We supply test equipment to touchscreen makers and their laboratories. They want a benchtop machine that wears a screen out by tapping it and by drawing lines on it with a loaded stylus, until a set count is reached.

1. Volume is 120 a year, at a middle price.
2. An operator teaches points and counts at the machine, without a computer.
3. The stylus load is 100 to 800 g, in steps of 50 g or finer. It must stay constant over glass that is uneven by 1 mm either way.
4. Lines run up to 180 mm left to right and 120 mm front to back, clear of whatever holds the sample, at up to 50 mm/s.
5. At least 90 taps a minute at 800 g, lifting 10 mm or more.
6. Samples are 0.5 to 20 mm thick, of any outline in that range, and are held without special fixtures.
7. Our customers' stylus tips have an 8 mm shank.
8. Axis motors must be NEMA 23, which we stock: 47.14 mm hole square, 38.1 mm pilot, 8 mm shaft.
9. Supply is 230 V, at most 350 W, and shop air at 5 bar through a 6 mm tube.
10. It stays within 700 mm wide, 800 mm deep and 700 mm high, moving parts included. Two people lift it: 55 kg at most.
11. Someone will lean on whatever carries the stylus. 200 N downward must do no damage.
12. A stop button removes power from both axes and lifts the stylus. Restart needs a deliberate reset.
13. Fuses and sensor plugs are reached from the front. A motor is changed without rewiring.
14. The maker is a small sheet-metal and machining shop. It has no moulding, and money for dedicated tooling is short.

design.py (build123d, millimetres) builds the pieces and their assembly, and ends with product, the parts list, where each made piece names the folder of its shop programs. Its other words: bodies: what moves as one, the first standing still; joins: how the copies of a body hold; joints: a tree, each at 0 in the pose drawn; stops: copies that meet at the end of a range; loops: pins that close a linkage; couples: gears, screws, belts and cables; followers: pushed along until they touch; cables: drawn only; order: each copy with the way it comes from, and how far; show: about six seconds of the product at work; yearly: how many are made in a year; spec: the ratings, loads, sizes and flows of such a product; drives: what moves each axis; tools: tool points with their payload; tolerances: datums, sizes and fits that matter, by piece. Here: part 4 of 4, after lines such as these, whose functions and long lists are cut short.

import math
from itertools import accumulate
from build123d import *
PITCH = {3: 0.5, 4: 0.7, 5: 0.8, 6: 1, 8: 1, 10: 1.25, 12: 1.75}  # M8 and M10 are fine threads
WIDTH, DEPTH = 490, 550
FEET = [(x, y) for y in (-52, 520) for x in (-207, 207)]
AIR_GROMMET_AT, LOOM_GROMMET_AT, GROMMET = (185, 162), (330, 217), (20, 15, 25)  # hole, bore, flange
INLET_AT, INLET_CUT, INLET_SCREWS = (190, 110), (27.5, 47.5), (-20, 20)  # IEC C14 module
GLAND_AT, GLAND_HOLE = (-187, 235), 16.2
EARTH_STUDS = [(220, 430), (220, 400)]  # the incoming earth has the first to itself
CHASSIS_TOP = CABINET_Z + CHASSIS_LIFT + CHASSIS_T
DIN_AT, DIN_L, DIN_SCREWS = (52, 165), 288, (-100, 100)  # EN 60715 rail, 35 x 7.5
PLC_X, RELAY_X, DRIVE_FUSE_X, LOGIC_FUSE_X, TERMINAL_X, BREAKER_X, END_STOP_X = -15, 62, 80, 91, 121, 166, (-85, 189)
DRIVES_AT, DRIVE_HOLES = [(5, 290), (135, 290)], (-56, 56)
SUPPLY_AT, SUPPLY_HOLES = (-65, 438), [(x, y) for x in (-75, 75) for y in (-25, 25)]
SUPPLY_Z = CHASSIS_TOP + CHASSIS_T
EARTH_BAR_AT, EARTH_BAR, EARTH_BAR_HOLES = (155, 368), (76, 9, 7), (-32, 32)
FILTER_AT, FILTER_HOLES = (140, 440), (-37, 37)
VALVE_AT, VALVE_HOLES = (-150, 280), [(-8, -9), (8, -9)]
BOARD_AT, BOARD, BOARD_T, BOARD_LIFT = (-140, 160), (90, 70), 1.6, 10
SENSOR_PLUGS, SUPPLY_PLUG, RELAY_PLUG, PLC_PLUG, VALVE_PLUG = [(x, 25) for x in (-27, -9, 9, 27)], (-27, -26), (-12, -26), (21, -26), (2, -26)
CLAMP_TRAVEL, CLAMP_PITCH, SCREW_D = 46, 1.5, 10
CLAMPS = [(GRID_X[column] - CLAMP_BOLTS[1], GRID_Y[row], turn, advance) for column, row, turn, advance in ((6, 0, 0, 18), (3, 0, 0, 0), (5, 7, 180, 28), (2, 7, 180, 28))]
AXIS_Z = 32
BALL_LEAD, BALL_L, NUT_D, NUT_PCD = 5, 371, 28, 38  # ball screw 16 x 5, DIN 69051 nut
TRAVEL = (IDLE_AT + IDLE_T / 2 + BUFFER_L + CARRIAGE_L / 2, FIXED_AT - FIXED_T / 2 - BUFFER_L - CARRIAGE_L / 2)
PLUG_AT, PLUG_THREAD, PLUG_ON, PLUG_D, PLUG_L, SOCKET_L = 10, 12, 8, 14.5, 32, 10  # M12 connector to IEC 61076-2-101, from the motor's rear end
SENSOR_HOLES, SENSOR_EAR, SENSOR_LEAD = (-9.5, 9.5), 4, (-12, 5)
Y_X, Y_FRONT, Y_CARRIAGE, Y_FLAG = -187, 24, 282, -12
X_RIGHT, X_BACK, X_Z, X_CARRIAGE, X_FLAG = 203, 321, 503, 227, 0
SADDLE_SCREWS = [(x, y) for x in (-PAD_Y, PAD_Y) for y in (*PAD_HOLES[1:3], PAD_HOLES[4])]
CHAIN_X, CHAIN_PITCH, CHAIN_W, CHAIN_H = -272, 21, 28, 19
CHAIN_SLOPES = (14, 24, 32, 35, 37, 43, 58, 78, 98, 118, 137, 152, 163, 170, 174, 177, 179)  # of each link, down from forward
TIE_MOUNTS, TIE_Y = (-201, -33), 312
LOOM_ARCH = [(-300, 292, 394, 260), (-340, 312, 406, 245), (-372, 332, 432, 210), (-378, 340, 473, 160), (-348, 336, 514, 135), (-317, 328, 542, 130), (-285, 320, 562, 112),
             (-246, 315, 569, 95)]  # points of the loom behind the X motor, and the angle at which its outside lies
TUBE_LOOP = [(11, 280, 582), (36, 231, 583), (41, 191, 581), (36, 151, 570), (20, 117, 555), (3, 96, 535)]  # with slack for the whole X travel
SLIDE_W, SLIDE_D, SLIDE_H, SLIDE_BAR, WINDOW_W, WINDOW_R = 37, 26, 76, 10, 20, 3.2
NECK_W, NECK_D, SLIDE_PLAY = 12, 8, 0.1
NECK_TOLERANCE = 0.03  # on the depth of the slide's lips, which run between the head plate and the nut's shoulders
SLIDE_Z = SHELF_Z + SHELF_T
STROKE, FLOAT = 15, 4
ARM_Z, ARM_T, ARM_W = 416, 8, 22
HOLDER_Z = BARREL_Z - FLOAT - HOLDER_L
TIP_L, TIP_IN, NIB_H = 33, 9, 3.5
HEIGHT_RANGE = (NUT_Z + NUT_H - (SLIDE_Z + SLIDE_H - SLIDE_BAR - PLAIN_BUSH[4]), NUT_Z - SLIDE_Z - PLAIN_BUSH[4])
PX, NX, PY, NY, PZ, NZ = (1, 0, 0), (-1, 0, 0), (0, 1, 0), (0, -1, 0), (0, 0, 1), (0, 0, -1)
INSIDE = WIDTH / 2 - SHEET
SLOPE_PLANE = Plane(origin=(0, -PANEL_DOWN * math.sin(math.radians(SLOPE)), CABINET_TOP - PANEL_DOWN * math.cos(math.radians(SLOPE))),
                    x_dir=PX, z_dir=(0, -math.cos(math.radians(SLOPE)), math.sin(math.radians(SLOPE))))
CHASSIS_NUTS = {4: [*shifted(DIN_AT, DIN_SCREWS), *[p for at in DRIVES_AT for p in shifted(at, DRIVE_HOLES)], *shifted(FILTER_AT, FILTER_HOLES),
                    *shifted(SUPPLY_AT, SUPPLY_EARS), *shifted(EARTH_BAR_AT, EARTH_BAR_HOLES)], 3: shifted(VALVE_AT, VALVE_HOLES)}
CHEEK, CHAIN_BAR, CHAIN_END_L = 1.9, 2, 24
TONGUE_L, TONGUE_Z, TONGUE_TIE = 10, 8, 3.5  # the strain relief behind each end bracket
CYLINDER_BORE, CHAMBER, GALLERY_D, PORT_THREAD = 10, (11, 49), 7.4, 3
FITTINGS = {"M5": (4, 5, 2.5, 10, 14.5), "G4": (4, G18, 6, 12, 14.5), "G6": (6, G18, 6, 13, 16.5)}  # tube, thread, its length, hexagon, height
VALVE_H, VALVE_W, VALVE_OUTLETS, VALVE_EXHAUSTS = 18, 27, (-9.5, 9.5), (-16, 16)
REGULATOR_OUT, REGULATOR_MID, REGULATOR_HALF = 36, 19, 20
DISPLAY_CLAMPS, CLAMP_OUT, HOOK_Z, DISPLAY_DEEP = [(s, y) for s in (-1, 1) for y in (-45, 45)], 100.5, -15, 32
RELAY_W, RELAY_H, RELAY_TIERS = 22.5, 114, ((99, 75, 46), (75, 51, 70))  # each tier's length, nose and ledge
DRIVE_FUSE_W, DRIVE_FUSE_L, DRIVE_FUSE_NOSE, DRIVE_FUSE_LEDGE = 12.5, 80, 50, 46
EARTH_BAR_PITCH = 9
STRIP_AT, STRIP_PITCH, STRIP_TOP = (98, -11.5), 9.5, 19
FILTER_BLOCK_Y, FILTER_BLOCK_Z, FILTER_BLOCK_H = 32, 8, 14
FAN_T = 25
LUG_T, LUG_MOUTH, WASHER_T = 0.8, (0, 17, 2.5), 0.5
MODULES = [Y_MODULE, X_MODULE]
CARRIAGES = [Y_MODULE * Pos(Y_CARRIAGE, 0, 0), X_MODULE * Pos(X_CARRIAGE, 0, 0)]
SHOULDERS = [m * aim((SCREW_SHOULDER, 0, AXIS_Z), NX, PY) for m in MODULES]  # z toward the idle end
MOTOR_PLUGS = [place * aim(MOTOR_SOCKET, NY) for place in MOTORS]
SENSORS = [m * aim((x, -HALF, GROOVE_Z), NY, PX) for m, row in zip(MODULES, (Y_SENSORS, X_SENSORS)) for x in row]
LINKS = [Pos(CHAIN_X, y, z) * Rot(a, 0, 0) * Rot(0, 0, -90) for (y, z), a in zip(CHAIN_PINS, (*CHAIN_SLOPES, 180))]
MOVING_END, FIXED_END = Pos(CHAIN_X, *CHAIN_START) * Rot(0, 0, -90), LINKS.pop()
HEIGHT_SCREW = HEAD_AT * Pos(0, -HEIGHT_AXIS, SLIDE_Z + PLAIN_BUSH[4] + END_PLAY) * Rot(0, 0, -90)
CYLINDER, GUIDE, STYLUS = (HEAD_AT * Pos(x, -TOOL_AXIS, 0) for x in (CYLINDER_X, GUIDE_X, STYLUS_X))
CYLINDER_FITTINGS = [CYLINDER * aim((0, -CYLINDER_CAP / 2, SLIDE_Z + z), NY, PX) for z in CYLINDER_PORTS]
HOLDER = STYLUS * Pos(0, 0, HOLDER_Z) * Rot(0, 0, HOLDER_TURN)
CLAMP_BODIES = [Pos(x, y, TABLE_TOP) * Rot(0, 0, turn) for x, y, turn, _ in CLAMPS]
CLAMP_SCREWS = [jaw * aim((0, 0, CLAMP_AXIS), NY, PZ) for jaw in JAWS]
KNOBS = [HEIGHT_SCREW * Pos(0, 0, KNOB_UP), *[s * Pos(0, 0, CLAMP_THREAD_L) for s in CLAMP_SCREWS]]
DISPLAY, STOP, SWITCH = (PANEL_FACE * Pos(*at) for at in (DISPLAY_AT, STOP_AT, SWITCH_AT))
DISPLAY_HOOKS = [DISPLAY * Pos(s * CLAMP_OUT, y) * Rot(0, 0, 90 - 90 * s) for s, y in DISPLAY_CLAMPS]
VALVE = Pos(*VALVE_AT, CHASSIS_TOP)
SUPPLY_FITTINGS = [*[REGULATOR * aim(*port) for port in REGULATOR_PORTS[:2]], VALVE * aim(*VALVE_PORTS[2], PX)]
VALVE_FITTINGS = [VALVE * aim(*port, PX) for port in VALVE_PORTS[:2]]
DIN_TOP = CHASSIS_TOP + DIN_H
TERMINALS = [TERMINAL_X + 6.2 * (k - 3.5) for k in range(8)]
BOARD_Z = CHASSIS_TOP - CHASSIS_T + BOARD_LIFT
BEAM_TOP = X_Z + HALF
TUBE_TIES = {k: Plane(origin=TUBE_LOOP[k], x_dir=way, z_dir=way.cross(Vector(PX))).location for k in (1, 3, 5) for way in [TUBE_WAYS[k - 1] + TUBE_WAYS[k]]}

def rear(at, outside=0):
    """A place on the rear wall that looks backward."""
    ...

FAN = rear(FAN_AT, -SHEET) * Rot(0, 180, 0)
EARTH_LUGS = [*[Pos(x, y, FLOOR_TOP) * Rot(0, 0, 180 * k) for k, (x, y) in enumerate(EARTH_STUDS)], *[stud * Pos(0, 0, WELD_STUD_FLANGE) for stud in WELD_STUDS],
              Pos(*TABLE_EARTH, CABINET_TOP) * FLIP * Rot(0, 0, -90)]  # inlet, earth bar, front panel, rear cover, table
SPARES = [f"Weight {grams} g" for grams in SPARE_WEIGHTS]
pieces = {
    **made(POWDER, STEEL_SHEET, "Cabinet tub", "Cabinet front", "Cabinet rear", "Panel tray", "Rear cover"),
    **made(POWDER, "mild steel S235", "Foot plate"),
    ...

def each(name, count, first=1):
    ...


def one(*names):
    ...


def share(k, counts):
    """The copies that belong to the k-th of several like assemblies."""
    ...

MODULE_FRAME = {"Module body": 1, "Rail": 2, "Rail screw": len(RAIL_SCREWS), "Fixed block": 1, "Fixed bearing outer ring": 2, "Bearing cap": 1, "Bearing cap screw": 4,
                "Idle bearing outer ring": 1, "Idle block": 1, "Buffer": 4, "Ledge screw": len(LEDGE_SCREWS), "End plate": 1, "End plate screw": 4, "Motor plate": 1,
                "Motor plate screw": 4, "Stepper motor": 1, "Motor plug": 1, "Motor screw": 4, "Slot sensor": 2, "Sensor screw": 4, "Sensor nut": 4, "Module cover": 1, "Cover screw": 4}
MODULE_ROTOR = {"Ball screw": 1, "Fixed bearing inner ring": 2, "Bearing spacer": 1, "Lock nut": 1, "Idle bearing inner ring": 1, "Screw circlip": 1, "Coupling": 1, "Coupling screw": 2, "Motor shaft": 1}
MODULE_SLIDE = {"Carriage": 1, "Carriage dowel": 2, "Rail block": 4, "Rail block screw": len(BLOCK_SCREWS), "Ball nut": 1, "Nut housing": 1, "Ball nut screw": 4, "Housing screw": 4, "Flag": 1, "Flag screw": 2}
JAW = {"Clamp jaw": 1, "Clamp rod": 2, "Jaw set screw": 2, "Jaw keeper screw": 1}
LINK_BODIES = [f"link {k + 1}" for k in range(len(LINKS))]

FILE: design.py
bodies = {
    "frame": one("Cabinet tub"),
    "y screw": share(0, MODULE_ROTOR),
    "beam": [*share(0, MODULE_SLIDE), *share(1, MODULE_FRAME), *one("Saddle", "Upright", "Chain bracket", "Bracket screw", "Chain moving end"),
             *share(0, {"Saddle screw": len(SADDLE_SCREWS), "Upright screw": 3, "Saddle dowel": 2, "Gusset": 2, "Gusset foot screw": 4, "Gusset back screw": 4, "Beam dowel": 2, "X mount screw": 6,
                        "Chain screw": 2, "Tie mount": 2, "Cable tie": 4, "Chain tie": 1})],
    "x screw": share(1, MODULE_ROTOR),
    "head": [*share(1, MODULE_SLIDE), *one("Head plate", "Height nut", "Tube tie"), *each("Head plate screw", 8), *each("Height nut screw", 2)],  # the tubes' loop and its ties sway freely
    "height slide": [*one("Height slide", "Cylinder shelf", "Air cylinder", "Nose set screw", "Ball bush", "Tail shaft", "Gib"), *each("Tube tie", 2, 2),
                     *share(0, {"Gib screw": 3, "Plain bush": 2, "Shelf screw": 4, "Cylinder fitting": 2, "Cylinder fitting collar": 2, "Bush circlip": 2})],
    "height screw": [*one("Height screw", "Height sleeve", "Height knob"), *each("Knob set screw", 2)],
    "arm": [*one("Stylus arm", "Piston rod", "Head rod", "Guide set screw", "Rod nut", "Rod coupler", "Coupler washer", "Coupler screw"), *each("Ball bush", 2, 2)],
    "stylus": ["Head rod-2", *one("Lift collar", "Collar set screw", "Ring weight", "Tip holder", "Tip", "Nib"), *each("Holder set screw", 3)],
    **{f"jaw {k + 1}": share(k, JAW) for k in range(len(CLAMPS))},
    **{f"clamp screw {k + 1}": [*share(k, {"Clamp screw": 1, "Clamp knob": 1}), *share(k + 1, {"Knob set screw": 2})] for k in range(len(CLAMPS))},
    **{name: [copy] for name, copy in zip(LINK_BODIES, each("Chain link", len(LINKS)))},
    "fan rotor": one("Fan rotor"),
    "stop head": one("Stop button head"),
    "rocker": one("Power switch rocker"),
}


def fixed(how, host, *copies):
    return [[copy, host, how] for copy in copies]


WHOLE_FITTING = {name: [[f"{name}-{k}", f"{name} collar-{k}"] for k in range(1, count + 1)] for name, count in (("Supply fitting", 3), ("Valve fitting", 2), ("Cylinder fitting", 2))}
DIN_UNITS = [*one("PLC", "Stop relay", "Drive fuse", "Logic fuse", "Breaker"), *each("Terminal", len(TERMINALS)), *each("End stop", 2)]

joins = [
    *fixed("weld", "Cabinet tub-1", *one("Cabinet front", "Cabinet rear"), *each("Foot plate", 4)),
    *[[nut, plate, "weld"] for nut, plate in zip(each("Weld nut", 4), each("Foot plate", 4))],
    *fixed("weld", "Front panel-1", "Panel stud-1"),
    *fixed("weld", "Rear cover-1", "Cover stud-1"),
    *fixed("weld", "Cabinet front-1", "Panel tray-1"),
    *fixed("press", "Cabinet tub-1", *each("Wall nut", 4), *each("Chassis standoff", 4), *each("Earth stud", 2)),
    *fixed("press", "Cabinet front-1", *each("Table nut", 3)),
    *fixed("press", "Cabinet rear-1", *each("Table nut", 3, 4), *each("Rear nut", 4)),
    *fixed("press", "Panel tray-1", *each("Tray nut", 4)),
    *fixed("press", "Chassis-1", *each("Chassis nut", len(CHASSIS_NUTS[4])), *each("Valve nut", 2), *each("Board standoff", 4)),
    *fixed("snap", "DIN rail-1", *DIN_UNITS),  # the end stops are then screwed tight
    *fixed("snap", "Front panel-1", "Power switch-1"),
    *fixed("snap", "Cabinet tub-1", *each("Grommet", 2)),
    *[[*pair, "press"] for pairs in WHOLE_FITTING.values() for pair in pairs],
    *fixed("glue", "Touch display-1", "Display glass-1"),
    *fixed("glue", "Mains filter-1", *each("Filter terminals", 2)),
    *fixed("crimp", "Gauge case-1", "Gauge bezel-1"),
    *fixed("glue", "Gauge case-1", "Gauge dial-1"),
    *fixed("press", "Table-1", *each("Table dowel", 2), *each("Lead seal", 2)),
    *fixed("press", "Saddle-1", *each("Saddle dowel", 2)),
    *fixed("press", "Upright-1", *each("Beam dowel", 2)),
    *[join for k in (1, 2) for join in (
        *fixed("clamp", f"Coupling-{k}", f"Ball screw-{k}", f"Motor shaft-{k}"),
        *fixed("press", f"Ball screw-{k}", f"Idle bearing inner ring-{k}", *each("Fixed bearing inner ring", 2, 2 * k - 1)),
        *fixed("snap", f"Ball screw-{k}", f"Screw circlip-{k}"),
        *fixed("press", f"Carriage-{k}", *each("Carriage dowel", 2, 2 * k - 1)),
        *fixed("glue", "Module body-2", f"Tie mount-{k}"),
        *fixed("tie", f"Tie mount-{k}", f"Cable tie-{k}"))],
    *fixed("press", "Height slide-1", "Plain bush-1"),
    *fixed("press", "Cylinder shelf-1", "Plain bush-2", "Tail shaft-1"),
    *fixed("glue", "Stylus arm-1", *each("Ball bush", 2, 2)),
    *fixed("snap", "Ball bush-1", *each("Bush circlip", 2)),
    *fixed("rests", "Lift collar-1", "Ring weight-1"),
    *fixed("rests", "Table-1", *one(*SPARES)),
    *fixed("press", "Tip-1", "Nib-1"),
]


# ================================================================ axes
def spot(place, *point):
    return (place * Pos(*point)).position


def heading(place, way):
    return spot(place, *way) - place.position


def joint(name, kind, base, moves, place, way, **more):
    return {"name": name, "type": kind, "on": base, "moves": moves, "at": list(place.position), "axis": list(heading(place, way)), **more}


Y_RANGE, X_RANGE = [u - Y_CARRIAGE for u in TRAVEL], [X_CARRIAGE - u for u in reversed(TRAVEL)]
CHAIN_BEND = 32  # degrees a link, at the chain's radius
STOP_TRAVEL, ROCKER_TILT = 4, 13

joints = [
    joint("y", "slide", "frame", "beam", CARRIAGES[0] * Pos(0, 0, AXIS_Z), PX, range=Y_RANGE),
    joint("y screw", "hinge", "frame", "y screw", SHOULDERS[0], NZ),
    joint("x", "slide", "beam", "head", CARRIAGES[1] * Pos(0, 0, AXIS_Z), NX, range=X_RANGE),
    joint("x screw", "hinge", "beam", "x screw", SHOULDERS[1], NZ),
    joint("height", "slide", "head", "height slide", HEIGHT_SCREW, PZ, range=list(HEIGHT_RANGE)),  # a gib screw is eased to set it, and then locks it
    joint("height knob", "hinge", "height slide", "height screw", HEIGHT_SCREW, PZ),
    joint("tap", "slide", "height slide", "arm", CYLINDER * Pos(0, 0, SLIDE_Z), NZ, range=[0, STROKE]),
    joint("float", "slide", "arm", "stylus", STYLUS * Pos(0, 0, ARM_Z), PZ, range=[0, FLOAT], holds_by="load"),
    *[joint(f"jaw {k}", "slide", "frame", f"jaw {k}", place, NZ, range=[-clamp[3], CLAMP_TRAVEL - clamp[3]]) for k, (place, clamp) in enumerate(zip(CLAMP_SCREWS, CLAMPS), 1)],
    *[joint(f"clamp knob {k}", "hinge", f"jaw {k}", f"clamp screw {k}", place, NZ) for k, place in enumerate(CLAMP_SCREWS, 1)],
    *[joint(name, "hinge", base, name, place, PY, range=[before - slope, before - slope + CHAIN_BEND], limp=True)
      for name, base, place, before, slope in zip(LINK_BODIES, ["beam", *LINK_BODIES], LINKS, (0, *CHAIN_SLOPES), CHAIN_SLOPES)],
    joint("fan", "hinge", "frame", "fan rotor", FAN, PZ),
    joint("stop button", "slide", "frame", "stop head", STOP, NZ, range=[0, STOP_TRAVEL]),  # it latches, and is turned to release
    joint("power", "hinge", "frame", "rocker", SWITCH, NX, range=[0, ROCKER_TILT]),
]

stops = [
    {"joint": "y", "at": Y_RANGE[0], "between": ["Carriage-1", "Buffer-1"]},
    {"joint": "y", "at": Y_RANGE[1], "between": ["Carriage-1", "Buffer-3"]},
    {"joint": "x", "at": X_RANGE[0], "between": ["Carriage-2", "Buffer-7"]},
    {"joint": "x", "at": X_RANGE[1], "between": ["Carriage-2", "Buffer-5"]},
    {"joint": "height", "at": HEIGHT_RANGE[0], "between": ["Plain bush-1", "Height nut-1"]},
    {"joint": "height", "at": HEIGHT_RANGE[1], "between": ["Plain bush-2", "Height nut-1"]},
    {"joint": "float", "at": 0, "between": ["Lift collar-1", "Stylus arm-1"]},
    {"joint": "float", "at": FLOAT, "between": ["Tip holder-1", "Stylus arm-1"]},
    *[{"joint": f"jaw {k}", "at": at - clamp[3], "between": [f"{name}-{k}", f"Clamp body-{k}"]} for k, clamp in enumerate(CLAMPS, 1) for at, name in ((0, "Clamp jaw"), (CLAMP_TRAVEL, "Clamp knob"))],
]

couples = [
    {"follows": "y screw", "drive": "y", "ratio": -360 / BALL_LEAD, "between": ["Ball screw-1", "Ball nut-1"], "unit": True},
    {"follows": "x screw", "drive": "x", "ratio": 360 / BALL_LEAD, "between": ["Ball screw-2", "Ball nut-2"], "unit": True},
    {"follows": "height", "drive": "height knob", "ratio": PITCH[SCREW_D] / 360, "between": ["Height nut-1", "Height screw-1"]},
    *[{"follows": f"jaw {k}", "drive": f"clamp knob {k}", "ratio": CLAMP_PITCH / 360, "between": [f"Clamp body-{k}", f"Clamp screw-{k}"]} for k in range(1, len(CLAMPS) + 1)],
]

# Each stepper gives 0.73 N m at 600 rpm and 1.1 N m at low speed on 24 V; the screw passes on 90% of it.
# At 5 bar the cylinder lifts with 33 N; at its highest pressure of 7 bar, with 46 N.
# The orifice in each of its ports lets out 5.3 cm3/s of the air behind it, whatever the load: 80 mm/s down and 68 mm/s up, with nothing to set.
# The clamps stand anywhere on the grid, inside the stroke too. So Y homes first, with the stylus lifted and toward its rear sensor,
# and the PLC keeps every jog and run inside a window that is taught between the jaws.
drives = [
    {"joint": "y", "by": ["Stepper motor-1", "Motor shaft-1"], "rated": 820, "peak": 1240, "speed": 50},
    {"joint": "x", "by": ["Stepper motor-2", "Motor shaft-2"], "rated": 820, "peak": 1240, "speed": 50},
    {"joint": "tap", "by": ["Air cylinder-1", "Piston rod-1"], "rated": 33, "peak": 46, "speed": 80},
]


# ================================================================ cables and tubes
def flowing(end, **runs):
    """Stations on a free curve, body by body, up to a terminal that looks along +y or -y; each runs the mean way of its two neighbours."""
    stations = [(body.replace("_", " "), Vector(p)) for body, points in runs.items() for p in points]
    points = [*[p for _, p in stations], Vector(end[0])]
    ways = [(b - a).normalized() for a, b in zip(points, points[1:])]
    return [*[[body, list(p), list((a + b).normalized())] for (body, p), a, b in zip(stations, [ways[0], *ways], ways)], [stations[-1][0], list(end[0]), list(-Vector(end[1]))]]


def laid(d, points):
    """Stations of a cable that is laid in straight runs in the cabinet, with round corners."""
    points = [Vector(p) for p in points]
    points = [p for p, before in zip(points, [None, *points]) if before is None or (p - before).length > 0.01]
    ways = [(b - a).normalized() for a, b in zip(points, points[1:])]
    stations = [["frame", list(points[0]), list(ways[0])]]
    for before, p, after, a, b in zip(points, points[1:], points[2:], ways, ways[1:]):
        reach = min(BEND * d, 0.48 * (p - before).length, 0.48 * (after - p).length)
        stations += [["frame", list(p - a * reach), list(a)], ["frame", list(p + b * reach), list(b)]]
    return [*stations, ["frame", list(points[-1]), list(ways[-1])]]

def bridge(d, start, end, high):
    """Out of one terminal, up to the given height, across, and down into the other."""
    ends = []
    for point, way in (start, end):
        out = Vector(point) + Vector(way) * (0 if tuple(way) == PZ else 2 * BEND * d)
        ends.append([point, out, (out.X, out.Y, high)])
    return [*ends[0], *ends[1][::-1]]


def wire(d, colour, start, end, high):
    return {"d": d, "finish": f"{colour} plastic", "through": laid(d, bridge(d, start, end, high))}


def cable(d, colour, *runs):
    return {"d": d, "finish": f"{colour} plastic", "through": [station for run in runs for station in run]}


def terminal_of(place, point, way=PZ):
    return spot(place, *point), heading(place, way)


def beside(terminal, side, pitch=None):
    """One of two cores that share a terminal or a plug."""
    (x, y, z), way = terminal
    return (x + side * (pitch or CORE) / 2, y, z), way


def din_terminal(x, side, out, ledge):
    return (x, DIN_AT[1] + side * out, DIN_TOP + ledge), PZ


def plc(side, k):
    return din_terminal(PLC_X + 8 * (k - 7.5), side, 37.5, 36)


def relay(name):
    """A terminal of the safety relay, by its marking."""
    (side, tier), row = next((place, row) for place, row in RELAY_TERMINALS.items() if name in row)
    length, nose, ledge = RELAY_TIERS[tier]
    return din_terminal(RELAY_X + (RELAY_W - 2) / 4 * (row.index(name) - 1.5), side, (length + nose) / 4, ledge)


def breaker(side, k):
    return din_terminal(BREAKER_X + 8.5 * k, side, 31.75, 46)


def rail_terminal(k, side):
    return din_terminal(TERMINALS[k], side, 14, 32)


def drive_fuse(side, k):
    """In front its input and 0 V, behind its two outputs."""
    return din_terminal(DRIVE_FUSE_X + (DRIVE_FUSE_W - 2) / 4 * k, side, (DRIVE_FUSE_L + DRIVE_FUSE_NOSE) / 4, DRIVE_FUSE_LEDGE)


def logic_fuse(side):
    return din_terminal(LOGIC_FUSE_X, side, 22, 28)


def lug(k):
    return terminal_of(EARTH_LUGS[k], LUG_MOUTH, PY)


def earth_bar(k):
    return (EARTH_BAR_AT[0] + EARTH_BAR_PITCH * k, EARTH_BAR_AT[1], CHASSIS_TOP + EARTH_BAR[2]), PZ


def supply(k):
    """Its terminals from the front: three of +24 V, three of 0 V, earth, neutral, line."""
    return (SUPPLY_AT[0] + STRIP_AT[0], SUPPLY_AT[1] + STRIP_AT[1] + STRIP_PITCH * (k - 4), SUPPLY_Z + STRIP_TOP), PZ


def mains_filter(side, k):
    return (FILTER_AT[0] + 8 * k, FILTER_AT[1] + FILTER_BLOCK_Y * side, CHASSIS_TOP + FILTER_BLOCK_Z + FILTER_BLOCK_H), PZ


def drive_plug(k, x):
    return (DRIVES_AT[k][0] + x, DRIVES_AT[k][1] + 43, CHASSIS_TOP + 27), PZ


def board_plug(at):
    return (BOARD_AT[0] + at[0], BOARD_AT[1] + at[1], BOARD_Z + BOARD_T), PZ


def inlet(x, y):
    return terminal_of(rear(INLET_AT), (x, y, -25), NZ)


def switch(y):
    return terminal_of(SWITCH, (0, y, -18), NZ)


def stop_contact(x, y):
    return terminal_of(STOP, (x, y, -47), NZ)


def mouth(place, size):
    return terminal_of(place, (0, 0, FITTINGS[size][4] + 2.2))


def down_to(start, end, high, d):
    """From a point in the cabinet's air, across at the given height, to a terminal."""
    return [(*start, high), *bridge(d, end, end, high)[3:]]


def through_chain(across, out, grommet, inside):
    """From a terminal in the cabinet, through the grommet and the drag chain, to the saddle; across and out place it in the chain's section."""
    y, z = LOOM_GROMMET_AT[0] + grommet[0], LOOM_GROMMET_AT[1] + grommet[1]
    tail = spot(FIXED_END, CHAIN_END_L, across, out)
    return [*inside(y, z), ["frame", [-WIDTH / 2, y, z], list(NX)], ["frame", list(tail + Vector(0, 14, 0)), list(NY)],
            *[[body, list(spot(place, CHAIN_PITCH / 2, across, out)), list(heading(place, NX))] for body, place in zip(["frame", *LINK_BODIES[::-1]], [FIXED_END, *LINKS[::-1]])],
            ["beam", list(spot(MOVING_END, -CHAIN_END_L - TONGUE_TIE - 1, across, out)), list(PY)]]


def from_terminal(d, end, x, over=0):
    """The run from a terminal to the inside of the loom's grommet; it turns toward the wall at x, over or under its neighbours."""
    return lambda y, z: laid(d, [*bridge(d, end, end, z + over)[:3], (x, y, z + over), (-INSIDE + 12, y, z)])


def arch(out, back, count=None):
    """The loom's free arch behind the X motor; out and back place a strand in it. It twists by half a turn on its way from the chain."""
    strand = [(back, -out), *[(out, back)] * len(LOOM_ARCH)]
    return [(x + u * math.cos(math.radians(a)), y + v, z + u * math.sin(math.radians(a))) for (x, y, z, a), (u, v) in zip(LOOM_ARCH[:count], strand)]


def tied(k, across, up):
    return TIE_MOUNTS[k], TIE_Y + across, BEAM_TOP + 2.3 + up


def tube_loop(aside, first, last):
    """A tube's points in the loop; it runs straight through each tie."""
    return [point + Vector(aside, 0, 0) for k in range(first, last + 1)
            for point in ([spot(TUBE_TIES[k], along, 0, 0) for along in (-4, 0, 4)] if k in TUBE_TIES else [Vector(TUBE_LOOP[k])])]


BEND = 3.5  # bend radius, in diameters
Y_MOTOR_LEAD, X_MOTOR_LEAD = (spot(place, 0, 0, PLUG_L) for place in MOTOR_PLUGS)
SENSOR_LEADS = [spot(place, 0, *SENSOR_LEAD) for place in SENSORS]
CORE, TWIN, LEAD, MOTOR_CABLE, TUBE = 2.6, 4, 2.5, 5, 4  # a core has 1 mm2 of copper
THIN, XH_PITCH, VH_PITCH = 1.6, 2.5, 3.96  # AWG 22, which the contacts of the board's JST XH and VH plugs take
RELAY_TERMINALS = {(-1, 0): ("42", "41", "A2", "A1"), (-1, 1): ("S11", "S12", "S21", "S22"), (1, 0): ("13", "23", "14", "24"), (1, 1): ("S33", "S34", "34", "33")}  # by side and tier
EARTH = "#9acd32"

# Mains, 230 V 2 A: inlet, filter, breaker C6 behind the front window, panel switch, power supply of 24 V 14.6 A.
# Earth: from the inlet to the cabinet's first stud; from the second to the chassis' earth bar, and on to power supply, front panel, rear cover and table.
# Logic, 24 V over the T2 A fuse: four bridged terminals feed the PLC (0.3 A), the display (0.25 A), the interface board (0.1 A) and the fan (0.13 A); the other four are 0 V.
# Stop: each NC block of the button lies in one channel of the safety relay (S11-S12, S21-S22), which checks its own contacts and stays off when the button is released.
# It closes again only on the display's reset key, by a PLC relay output on S33-S34; its contact 41-42 reports to a PLC input, and the axes then home.
# Each of its paths is two force-guided contacts in series: 13-14 and 23-24 feed a stepper drive each (3 A), 33-34 the valve (0.13 A), over the board, from the logic fuse.
# Drives, 24 V over the electronic fuse of 8 A, which holds the charging current of their capacitors to 12 A.
# Y motor: drive 1, by the rear gland. X motor: drive 2, by the drag chain. Each cable unplugs at its motor. The PLC gives each drive step and direction, and talks to the display.
# X sensors: board plugs 1 and 2, by the drag chain. Y sensors: plugs 3 and 4, through the table; their contacts go into the plug after threading.
# A cable of six cores takes the sensors from the board to PLC inputs, and brings the valve's output.
# On the board each kind of lead has its own plug: the supply a VH of 2 ways; the valve an XH of 2, the sensors of 3, the stop relay of 4, the PLC of 6.
# Air, 5 bar: regulator, valve, two tubes by the drag chain to the cylinder. With its coil off, the valve lifts the stylus.
cables = [
    wire(CORE, "brown", inlet(-4, 14), mains_filter(1, 1), 150),
    wire(CORE, "blue", inlet(4, 14), mains_filter(1, -1), 156),
    cable(CORE, EARTH, laid(CORE, [inlet(0, -11.5)[0], (INLET_AT[0], 495, INLET_AT[1] - 11.5), (EARTH_STUDS[0][0], 468, INLET_AT[1] - 11.5), spot(EARTH_LUGS[0], 0, 38, LUG_MOUTH[2]), lug(0)[0]])),
    wire(CORE, EARTH, lug(1), earth_bar(2), 100),
    wire(CORE, EARTH, lug(2), earth_bar(1), 150),
    wire(CORE, EARTH, lug(3), earth_bar(0), 134),
    wire(CORE, EARTH, lug(4), earth_bar(-1), 240),
    wire(CORE, EARTH, supply(6), earth_bar(-2), 106),
    wire(CORE, "brown", mains_filter(-1, 1), breaker(1, 1), 146),
    wire(CORE, "blue", mains_filter(-1, -1), breaker(1, -1), 146),
    wire(CORE, "brown", breaker(-1, 1), switch(-5.5), 128),
    wire(CORE, "brown", switch(0), supply(8), 172),
    wire(CORE, "blue", switch(5.5), beside(breaker(-1, -1), -1), 148),
    wire(CORE, "blue", beside(breaker(-1, -1), 1), supply(7), 176),
    wire(CORE, "red", supply(0), drive_fuse(-1, -1), 216),
    wire(CORE, "red", supply(1), logic_fuse(1), 178),
    wire(CORE, "black", supply(3), rail_terminal(7, 1), 144),
    wire(THIN, "black", rail_terminal(4, -1), drive_fuse(-1, 1), 136),
    wire(CORE, "red", drive_fuse(1, -1), relay("13"), 146),
    wire(CORE, "red", drive_fuse(1, 1), relay("23"), 151),
    wire(CORE, "red", relay("14"), drive_plug(0, 14), 130),
    wire(CORE, "red", relay("24"), drive_plug(1, 14), 134),
    wire(CORE, "black", supply(4), drive_plug(0, 19), 120),
    wire(CORE, "black", supply(5), drive_plug(1, 19), 116),
    wire(CORE, "red", logic_fuse(-1), rail_terminal(0, -1), 130),
    wire(THIN, "red", rail_terminal(0, 1), relay("33"), 156),
    wire(THIN, "red", relay("34"), board_plug(RELAY_PLUG), 188),
    wire(THIN, "red", rail_terminal(3, -1), relay("A1"), 141),
    wire(THIN, "black", rail_terminal(6, 1), relay("A2"), 160),
    *[wire(THIN, "red", stop_contact(x, y), relay(name), high) for x, y, name, high in ((-5, 14, "S11", 264), (-5, -14, "S12", 180), (5, 14, "S21", 270), (5, -14, "S22", 186))],
    wire(THIN, "red", relay("S33"), plc(1, 12), 152),
    wire(THIN, "red", relay("S34"), plc(1, 11), 158),
    wire(THIN, "black", rail_terminal(7, -1), relay("41"), 146),
    wire(THIN, "black", relay("42"), plc(-1, 6), 128),
    wire(CORE, "red", rail_terminal(1, -1), plc(-1, 15), 165),
    wire(CORE, "black", rail_terminal(5, -1), plc(-1, 14), 170),
    wire(THIN, "red", rail_terminal(1, 1), beside(board_plug(SUPPLY_PLUG), -1, VH_PITCH), 196),
    wire(THIN, "black", rail_terminal(4, 1), beside(board_plug(SUPPLY_PLUG), 1, VH_PITCH), 192),
    wire(CORE, "red", rail_terminal(2, -1), terminal_of(DISPLAY, (70, -50, -DISPLAY_DEEP), NZ), 196),
    wire(CORE, "black", rail_terminal(6, -1), terminal_of(DISPLAY, (65, -50, -DISPLAY_DEEP), NZ), 200),
    wire(THIN, "red", rail_terminal(2, 1), terminal_of(FAN, (-2, -38, FAN_T)), 206),
    wire(THIN, "black", rail_terminal(5, 1), terminal_of(FAN, (2, -38, FAN_T)), 210),
    wire(TWIN, "grey", plc(-1, 2), terminal_of(DISPLAY, (20, -50, -DISPLAY_DEEP), NZ), 200),
    wire(TWIN, "grey", plc(1, 3), drive_plug(0, -26), 166),
    wire(TWIN, "grey", plc(1, 8), drive_plug(1, -26), 171),
    wire(TWIN, "grey", plc(-1, 0), board_plug(PLC_PLUG), 140),
    wire(TWIN, "black", terminal_of(VALVE, (75, 27.5, VALVE_H / 2), PX), board_plug(VALVE_PLUG), 112),
    *[cable(LEAD, "black", laid(LEAD, [lead, *down_to((lead.X, lead.Y), board_plug(plug), high, LEAD)])) for lead, plug, high in zip(SENSOR_LEADS, SENSOR_PLUGS[:1:-1], (190, 196))],
    cable(MOTOR_CABLE, "black", laid(MOTOR_CABLE, [Y_MOTOR_LEAD, (Y_X, Y_MOTOR_LEAD.Y, GLAND_AT[1]), (Y_X, 515, GLAND_AT[1]), *down_to((Y_X, 515), drive_plug(0, 33), 135, MOTOR_CABLE)])),
    cable(6, "blue", laid(6, [mouth(SUPPLY_FITTINGS[1], "G6")[0], (-WIDTH / 2 - REGULATOR_MID, *AIR_GROMMET_AT), (-220, *AIR_GROMMET_AT), (-220, AIR_GROMMET_AT[0], 118), (VALVE_AT[0], 214, 118),
                              (VALVE_AT[0], 214, CHASSIS_TOP + VALVE_H / 2), mouth(SUPPLY_FITTINGS[2], "G6")[0]])),
    cable(MOTOR_CABLE, "black", through_chain(-6, -2.5, (4.7, 0.8), from_terminal(MOTOR_CABLE, drive_plug(1, 33), -100)),
          flowing((X_MOTOR_LEAD, PY), beam=[*arch(-1, 5, 3), (-375, 346, 452), (-377, 366, 461), (-377, 381, 467), (-377, 387, 482), (-377, 381, 497), (-377, 370, 502)])),
    cable(6, "black", through_chain(0, -2.5, (0, 4.3), from_terminal(6, board_plug(SENSOR_PLUGS[1]), -180)),
          flowing((SENSOR_LEADS[2], PY), beam=[*arch(-1, 0), tied(0, 2.5, 3.2), (-155, 321, 567), (-112, 323, 567), (-70, 317, 567), tied(1, 0, 3.2), (30, 322, 569), (70, 331, 570), (93.5, 325, 568)])),
    cable(TWIN, "black", through_chain(5.5, -2.5, (-4.9, 1.6), from_terminal(TWIN, board_plug(SENSOR_PLUGS[0]), -205)),
          flowing((SENSOR_LEADS[3], PY), beam=[*arch(-2, -4), tied(0, -3, 2.5), (-165, 313, 566), (-130, 318, 566), (-116.5, 315.5, 566)])),
    cable(TUBE, "white", through_chain(-2.2, 3.3, (2.6, -4.5), from_terminal(TUBE, mouth(VALVE_FITTINGS[0], "G4"), -195, -6)),
          flowing(mouth(CYLINDER_FITTINGS[0], "M5"), beam=[*arch(4.5, 2.1), tied(0, 2.1, 9), (-111, 318, 576), tied(1, 2.1, 9), *tube_loop(2.1, 0, 0)], head=tube_loop(2.1, 1, 1),
                  height_slide=[*tube_loop(2.1, 2, 5), (-16, 91, 502), (-27, 104, 472)])),
    cable(TUBE, "white", through_chain(2.2, 3.3, (-3.7, -3.7), from_terminal(TUBE, mouth(VALVE_FITTINGS[1], "G4"), -175, -2)),
          flowing(mouth(CYLINDER_FITTINGS[1], "M5"), beam=[*arch(4.5, -2.1), tied(0, -2.1, 9), (-111, 313.6, 576), tied(1, -2.1, 9), *tube_loop(-2.1, 0, 0)], head=tube_loop(-2.1, 1, 1),
                  height_slide=[*tube_loop(-2.1, 2, 5), (-11, 93, 523), (-25, 107, 513)])),
]


# ================================================================ order of assembly
def put(way, travel, *copies):
    return {"put": list(copies), "from": list(way), "travel": travel}


def put_by(moves, *copies):
    """With several straight moves, from its place outward."""
    return {"put": list(copies), "path": [list(Vector(way) * length) for way, length in moves]}


def group(name, first, *steps):
    return {"group": name, "steps": [{"put": [first] if isinstance(first, str) else first}, *steps]}


def module(name, k):
    idle, driven, up, side = (heading(MODULES[k], way) for way in (NX, PX, PZ, NY))

    def its(*names):
        return share(k, {name: {**MODULE_FRAME, **MODULE_ROTOR, **MODULE_SLIDE}[name] for name in names})

    blocks, buffers, nuts, clamping = its("Rail block"), its("Buffer"), its("Sensor nut"), its("Coupling screw")
    return [
        group(f"{name} fixed end", its("Fixed block"),
              *[put(driven, 40, *rings) for rings in zip(its("Fixed bearing inner ring"), its("Fixed bearing outer ring"))],
              put(driven, 20, *its("Bearing cap")), put(driven, 20, *its("Bearing cap screw")), put(idle, 20, *buffers[2:])),
        group(f"{name} idle end", its("Idle block"), put(driven, 20, *buffers[:2])),
        group(f"{name} spindle", its("Ball screw", "Ball nut"),
              put(idle, 330, *its("Nut housing")), put(driven, 280, *its("Ball nut screw")), put(driven, 80, f"@{name} fixed end"),
              put(driven, 60, *its("Bearing spacer")), put(driven, 60, *its("Lock nut")), put(idle, 20, *its("Idle bearing inner ring", "Idle bearing outer ring")),
              put(idle, 20, *its("Screw circlip")), put(idle, 40, f"@{name} idle end")),
        group(f"{name} carriage", its("Carriage"), put(up, 20, *its("Carriage dowel"))),
        group(f"{name} motor", its("Stepper motor", "Motor shaft"), put(idle, 30, *its("Coupling")), put(up, 30, clamping[1])),
        group(f"{name} module", its("Module body"),
              put(up, 40, *its("Rail")), put(up, 40, *its("Rail screw")), put(idle, 400, *blocks[1::2]), put(idle, 400, *blocks[::2]),
              put(up, 80, f"@{name} spindle"), put(up, 60, *its("Ledge screw")),
              put(up, 50, f"@{name} carriage"), put(up, 50, *its("Rail block screw", "Housing screw")),
              *[put(idle, 400, nut) for nut in reversed(nuts)],
              put(idle, 20, *its("End plate")), put(idle, 30, *its("End plate screw")), put(driven, 20, *its("Motor plate")), put(driven, 50, *its("Motor plate screw")),
              put(driven, 60, f"@{name} motor"), put(driven, 130, *its("Motor screw")), put(up, 60, clamping[0]),
              put(side, 30, *its("Flag")), put(side, 30, *its("Flag screw")), put(side, 40, *its("Slot sensor")), put(side, 40, *its("Sensor screw")),
              put(up, 30, *its("Module cover")), put(up, 30, *its("Cover screw"))),
    ]


def knob_steps(k, knob):
    place, screws = KNOBS[k], share(k, {"Knob set screw": 2})
    return [put(heading(place, PZ), 30, knob), put(heading(place, PX), 60, screws[0]), put(heading(place, NY), 60, screws[1])]


def clamp(k):
    ahead = heading(CLAMP_BODIES[k], PY)
    jaw, *rods, left_screw, right_screw, keeper = share(k, JAW)
    return [group(f"jaw {k + 1}", jaw, put(-ahead, 20, *rods), put(PZ, 30, left_screw, right_screw)),
            group(f"clamp {k + 1}", f"Clamp body-{k + 1}", put(-ahead, 80, f"Clamp screw-{k + 1}"), put(ahead, 80, f"@jaw {k + 1}"), put(PZ, 30, keeper), *knob_steps(k + 1, f"Clamp knob-{k + 1}"))]


def earth_point(k):
    """Lug, toothed washer and nut, or screw for the table."""
    return [put(heading(EARTH_LUGS[k], PZ), 30, copy) for copy in (f"Earth lug-{k + 1}", f"Earth washer-{k + 1}", f"Earth nut-{k + 1}" if k < len(EARTH_LUGS) - 1 else "Earth screw-1")]


OUTWARD = SLOPE_PLANE.z_dir
INSIDE_REAR = [(NY, 45), (PZ, 280)]

order = [
    group("tray", "Panel tray-1", put(-OUTWARD, 20, *each("Tray nut", 4))),
    group("front", "Cabinet front-1", put_by([(NZ, 10), (PY, 60)], *each("Table nut", 3)), put(-OUTWARD, 120, "@tray")),
    group("rear", "Cabinet rear-1", put_by([(NZ, 10), (NY, 60)], *each("Table nut", 3, 4)), put(NY, 40, *each("Rear nut", 4))),
    {"put": ["Cabinet tub-1"]},
    put(NZ, 20, *each("Chassis standoff", 4), *each("Earth stud", 2)),
    put_by([(PX, 40), (PZ, 200)], *each("Wall nut", 4)),
    *[put_by([(PZ, 40), (PX if x < 0 else NX, 40), (PZ, 240)], copy) for (x, _), copy in zip(FEET, each("Foot plate", 4))],
    put(PZ, 280, *each("Weld nut", 4)),
    put(NY, 120, "@front"),
    put(PY, 60, "@rear"),
    *[step for k in range(1, 5) for step in (group(f"foot {k}", [f"Foot stud-{k}", f"Foot base-{k}"], put(PZ, 50, f"Foot nut-{k}")), put(NZ, 50, f"@foot {k}"))],
    *[put_by([(PZ, 100), (NX, 40), (PZ, 180)], *each(name, 2)) for name in ("Earth lug", "Earth washer", "Earth nut")],
    put(PY, 50, "Mains inlet-1"),
    put(PY, 30, *each("Inlet screw", 2)),
    put_by(INSIDE_REAR, *each("Inlet nut", 2)),
    put_by([(NY, 45), (NX, 20), (PZ, 140)], *one("Fan frame", "Fan rotor")),
    put(PY, 50, *each("Fan screw", 4)),
    put_by([(NY, 45), (NX, 20), (PZ, 140)], *each("Fan nut", 4)),
    put(PY, 30, "Cable gland-1"),
    put_by(INSIDE_REAR, "Gland nut-1"),
    put(NX, 30, *each("Grommet", 2)),
    group("regulator", "Filter regulator-1", put(NY, 30, *WHOLE_FITTING["Supply fitting"][0]), put(PY, 30, *WHOLE_FITTING["Supply fitting"][1]), put(NX, 30, *one("Gauge case", "Gauge bezel", "Gauge dial"))),
    put(NX, 30, "@regulator"),
    put(NX, 90, *each("Regulator screw", 2)),
    put(NX, 30, "Chain angle-1"),
    put(NX, 90, *each("Angle screw", 2)),
    group("valve", one("Air valve", "Air valve coil"), put(NY, 30, *WHOLE_FITTING["Supply fitting"][2]), *[put(PY, 60, *pair) for pair in WHOLE_FITTING["Valve fitting"]], put(NY, 40, *each("Exhaust silencer", 2))),
    group("supply", one("Power supply", "Supply terminals"), put(NZ, 20, "Supply plate-1"), put(NZ, 20, *each("Supply screw", 4))),
    group("chassis", "Chassis-1",
          put(NZ, 20, *each("Chassis nut", len(CHASSIS_NUTS[4])), *each("Valve nut", 2), *each("Board standoff", 4)),
          put(PZ, 20, "@supply"),
          put(PZ, 40, "Mains filter-1", *each("Filter terminals", 2)),
          put(PZ, 40, *one("DIN rail", "Interface board", "Earth bar"), *each("Stepper drive", 2)),
          put(PZ, 50, "@valve"),
          put(PZ, 60, *each("Supply plate screw", 2), *each("Earth bar screw", 2)),
          put(PZ, 60, *each("DIN screw", 2), *each("Filter screw", 2), *each("Board screw", 4), *each("Drive screw", 4), *each("Valve screw", 2)),
          *[put(PZ, 90, copy) for copy in DIN_UNITS]),
    put(PZ, 280, "@chassis"),
    put(PZ, 280, *each("Chassis screw", 4)),
    *module("y", 0),
    *module("x", 1),
    group("table", "Table-1", put(PZ, 20, *each("Table dowel", 2), *each("Lead seal", 2)), put(PZ, 30, "@y module"), put(NZ, 30, *each("Y mount screw", 8)), *earth_point(4)),
    put(PZ, 30, "@table"),
    put(PZ, 100, *each("Table screw", 6)),
    group("saddle", "Saddle-1",
          put(PZ, 20, *each("Saddle dowel", 2)), put(PZ, 20, "Upright-1"), put(NZ, 30, *each("Upright screw", 3)),
          put(PY, 90, *each("Gusset", 2)), put(NZ, 30, *each("Gusset foot screw", 4)), put(NY, 100, *each("Gusset back screw", 4)), put(NY, 100, *each("Beam dowel", 2))),
    put(PZ, 30, "@saddle"),
    put(PZ, 180, *each("Saddle screw", len(SADDLE_SCREWS))),
    put(PZ, 170, "Chain bracket-1"),
    put(PZ, 170, "Bracket screw-1"),
    put(NY, 420, "@x module"),
    put(PY, 360, *each("X mount screw", 6)),
    put(NX, 140, *one("Chain moving end", "Chain fixed end")),
    *[{"put": [copy], "in_place": "opened"} for copy in each("Chain link", len(LINKS))],  # sold joined; each link's cheeks spring over the next one's pins
    put_by([(NZ, 30), (NX, 140)], *each("Chain screw", 2)),
    put_by([(PZ, 30), (NX, 140)], *each("Chain screw", 2, 3)),
    put(PZ, 30, *each("Tie mount", 2)),
    *[put(heading(place, PZ), 30, copy) for place, copy in zip(MOTOR_PLUGS, each("Motor plug", 2))],
    # The sensors' plugs, the fuses and the breaker lie just behind the front window, and are reached through it.
    group("panel", "Front panel-1",
          put(-OUTWARD, 20, "Panel stud-1"), put(-OUTWARD, 20, "Stud shim-1"), *earth_point(2),
          put(OUTWARD, 50, *one("Touch display", "Display glass")),
          *[put(heading(place, PX), 160, copy) for place, copy in zip(DISPLAY_HOOKS, each("Display clamp", 4))],
          put(-OUTWARD, 40, *each("Display screw", 4)),
          put(OUTWARD, 30, *one("Stop button body", "Stop button head")), put(-OUTWARD, 50, "Stop button nut-1"), put(-OUTWARD, 50, "Stop button contacts-1"),
          put(OUTWARD, 40, *one("Power switch", "Power switch rocker"))),
    put(OUTWARD, 120, "@panel"),
    put(OUTWARD, 80, *each("Panel screw", 4)),
    group("slide", "Height slide-1", put(NZ, 80, "Plain bush-1")),
    group("shelf", "Cylinder shelf-1", put(PZ, 30, "Plain bush-2"), put(NZ, 30, "Tail shaft-1"), put(NZ, 60, "Ball bush-1"), put(PZ, 20, "Bush circlip-1"), put(NZ, 60, "Bush circlip-2")),
    group("arm", "Stylus arm-1", put(PZ, 40, *each("Ball bush", 2, 2))),
    group("head", "Head plate-1",
          put(NY, 30, "Height nut-1"), put(PY, 30, *each("Height nut screw", 2)), put(PZ, 130, "Height screw-1"), put(PZ, 140, "@slide"),
          put(NY, 30, "Gib-1"), put(NX, 70, *each("Gib screw", 3)),
          put(NZ, 30, "@shelf"), put(NZ, 70, *each("Shelf screw", 4)), put(PZ, 70, "Height sleeve-1"), *knob_steps(0, "Height knob-1"),
          put(PZ, 200, *one("Air cylinder", "Piston rod")), put(NX, 70, "Nose set screw-1"), *[put(NY, 30, *pair) for pair in WHOLE_FITTING["Cylinder fitting"]],
          put(NZ, 50, "Rod nut-1"), put(NZ, 50, "Rod coupler-1"), put(NZ, 60, "@arm"), put(NZ, 40, "Coupler washer-1"), put(NZ, 40, "Coupler screw-1"),
          put(PZ, 200, "Head rod-1"), put(PY, 100, "Guide set screw-1")),
    put(NY, 340, "@head"),
    put(NY, 340, *each("Head plate screw", 8)),
    group("stylus rod", "Head rod-2", put(PZ, 80, "Lift collar-1"), put(PY, 20, "Collar set screw-1")),
    put(PZ, 230, "@stylus rod"),
    put(PZ, 180, "Ring weight-1"),
    group("tip", "Tip-1", put(NZ, 20, "Nib-1"), put(PZ, 30, "Tip holder-1"), put(heading(HOLDER, NY), 20, "Holder set screw-1")),
    put_by([(NZ, 25), (NY, 280)], "@tip"),
    put(heading(HOLDER, NY), 280, *each("Holder set screw", 2, 2)),
    *[step for k in range(len(CLAMPS)) for step in (*clamp(k), put_by([(PZ, 12), (PX, 450)] if k % 2 else [(PZ, 50), (PX, 450)], f"@clamp {k + 1}"), put_by([(PZ, 50), (PX, 450)], *share(k, {"Clamp bolt": 2})))],
    {"put": [*each("Cable tie", 4), *each("Chain tie", 2), *each("Tube tie", 3)], "in_place": "tied"},
    group("rear cover", "Rear cover-1", put(NY, 20, "Cover stud-1"), put(NY, 20, "Stud shim-2"), *earth_point(3)),
    put(PY, 90, "@rear cover"),
    put(PY, 90, *each("Rear cover screw", 4)),
    put(PZ, 300, *one(*SPARES)),
]

product = {
    "name": "Click and scribe life tester for touchscreens",
    "yearly": 120,
    "pieces": pieces,
    "bodies": bodies,
    "joins": joins,
    "joints": joints,
    "stops": stops,
    "loops": [{"between": [LINK_BODIES[-1], "frame"], "at": list(FIXED_END.position), "axis": list(PX)}],
    "followers": [{"joint": "float", "between": ["Nib-1", "Table-1"], "toward": -1}],
    "couples": couples,
    "drives": drives,
    "tools": [{"on": "Nib-1", "at": list(spot(STYLUS, 0, 0, HOLDER_Z + TIP_IN - TIP_L - NIB_H)), "payload_kg": 0.8}],
    "tolerances": {"Height slide": {"datums": [[WINDOW_W / 2, 0, SLIDE_H / 2]],
                                    "features": [{"at": [s * (NECK_W + WINDOW_W) / 4, -NECK_D, SLIDE_H / 2], "place": NECK_TOLERANCE} for s in (-1, 1)]}},
    "cables": cables,
    "order": order,
    "show": [
        {"move": {"y": 25, "x": -30, "height knob": -6048}, "seconds": 1.2},
        {"move": {"tap": STROKE}, "seconds": 0.3},
        {"move": {"x": 80}, "seconds": 2.2, "steady": True},
        {"move": {"y": -85}, "seconds": 2.2, "steady": True},
        {"move": {"tap": 0}, "seconds": 0.3},
        {"move": {"tap": STROKE}, "seconds": 0.3},
        {"move": {"tap": 0}, "seconds": 0.3},
    ],
    "spec": {"grams": 47000, "volts": 230, "watts": 350, "mates": [["Motor plate-1", "NEMA 23"]],
             "loads": [{"on": "Tip-1", "newtons": 8, "way": list(PY)}, {"on": "End plate-2", "newtons": 200, "way": list(NZ)},
                       {"joint": "clamp knob 1", "newton_metres": 1.5}, {"joint": "height knob", "newton_metres": 1.5}],
             "flows": [{"of": "air", "bar": 5, "in": list(spot(SUPPLY_FITTINGS[0], 0, 0, 10)), "out": list(spot(CYLINDER, 0, 3.5, SLIDE_Z + CHAMBER[0] + STROKE / 2)), "bore": 1.5}]},
}
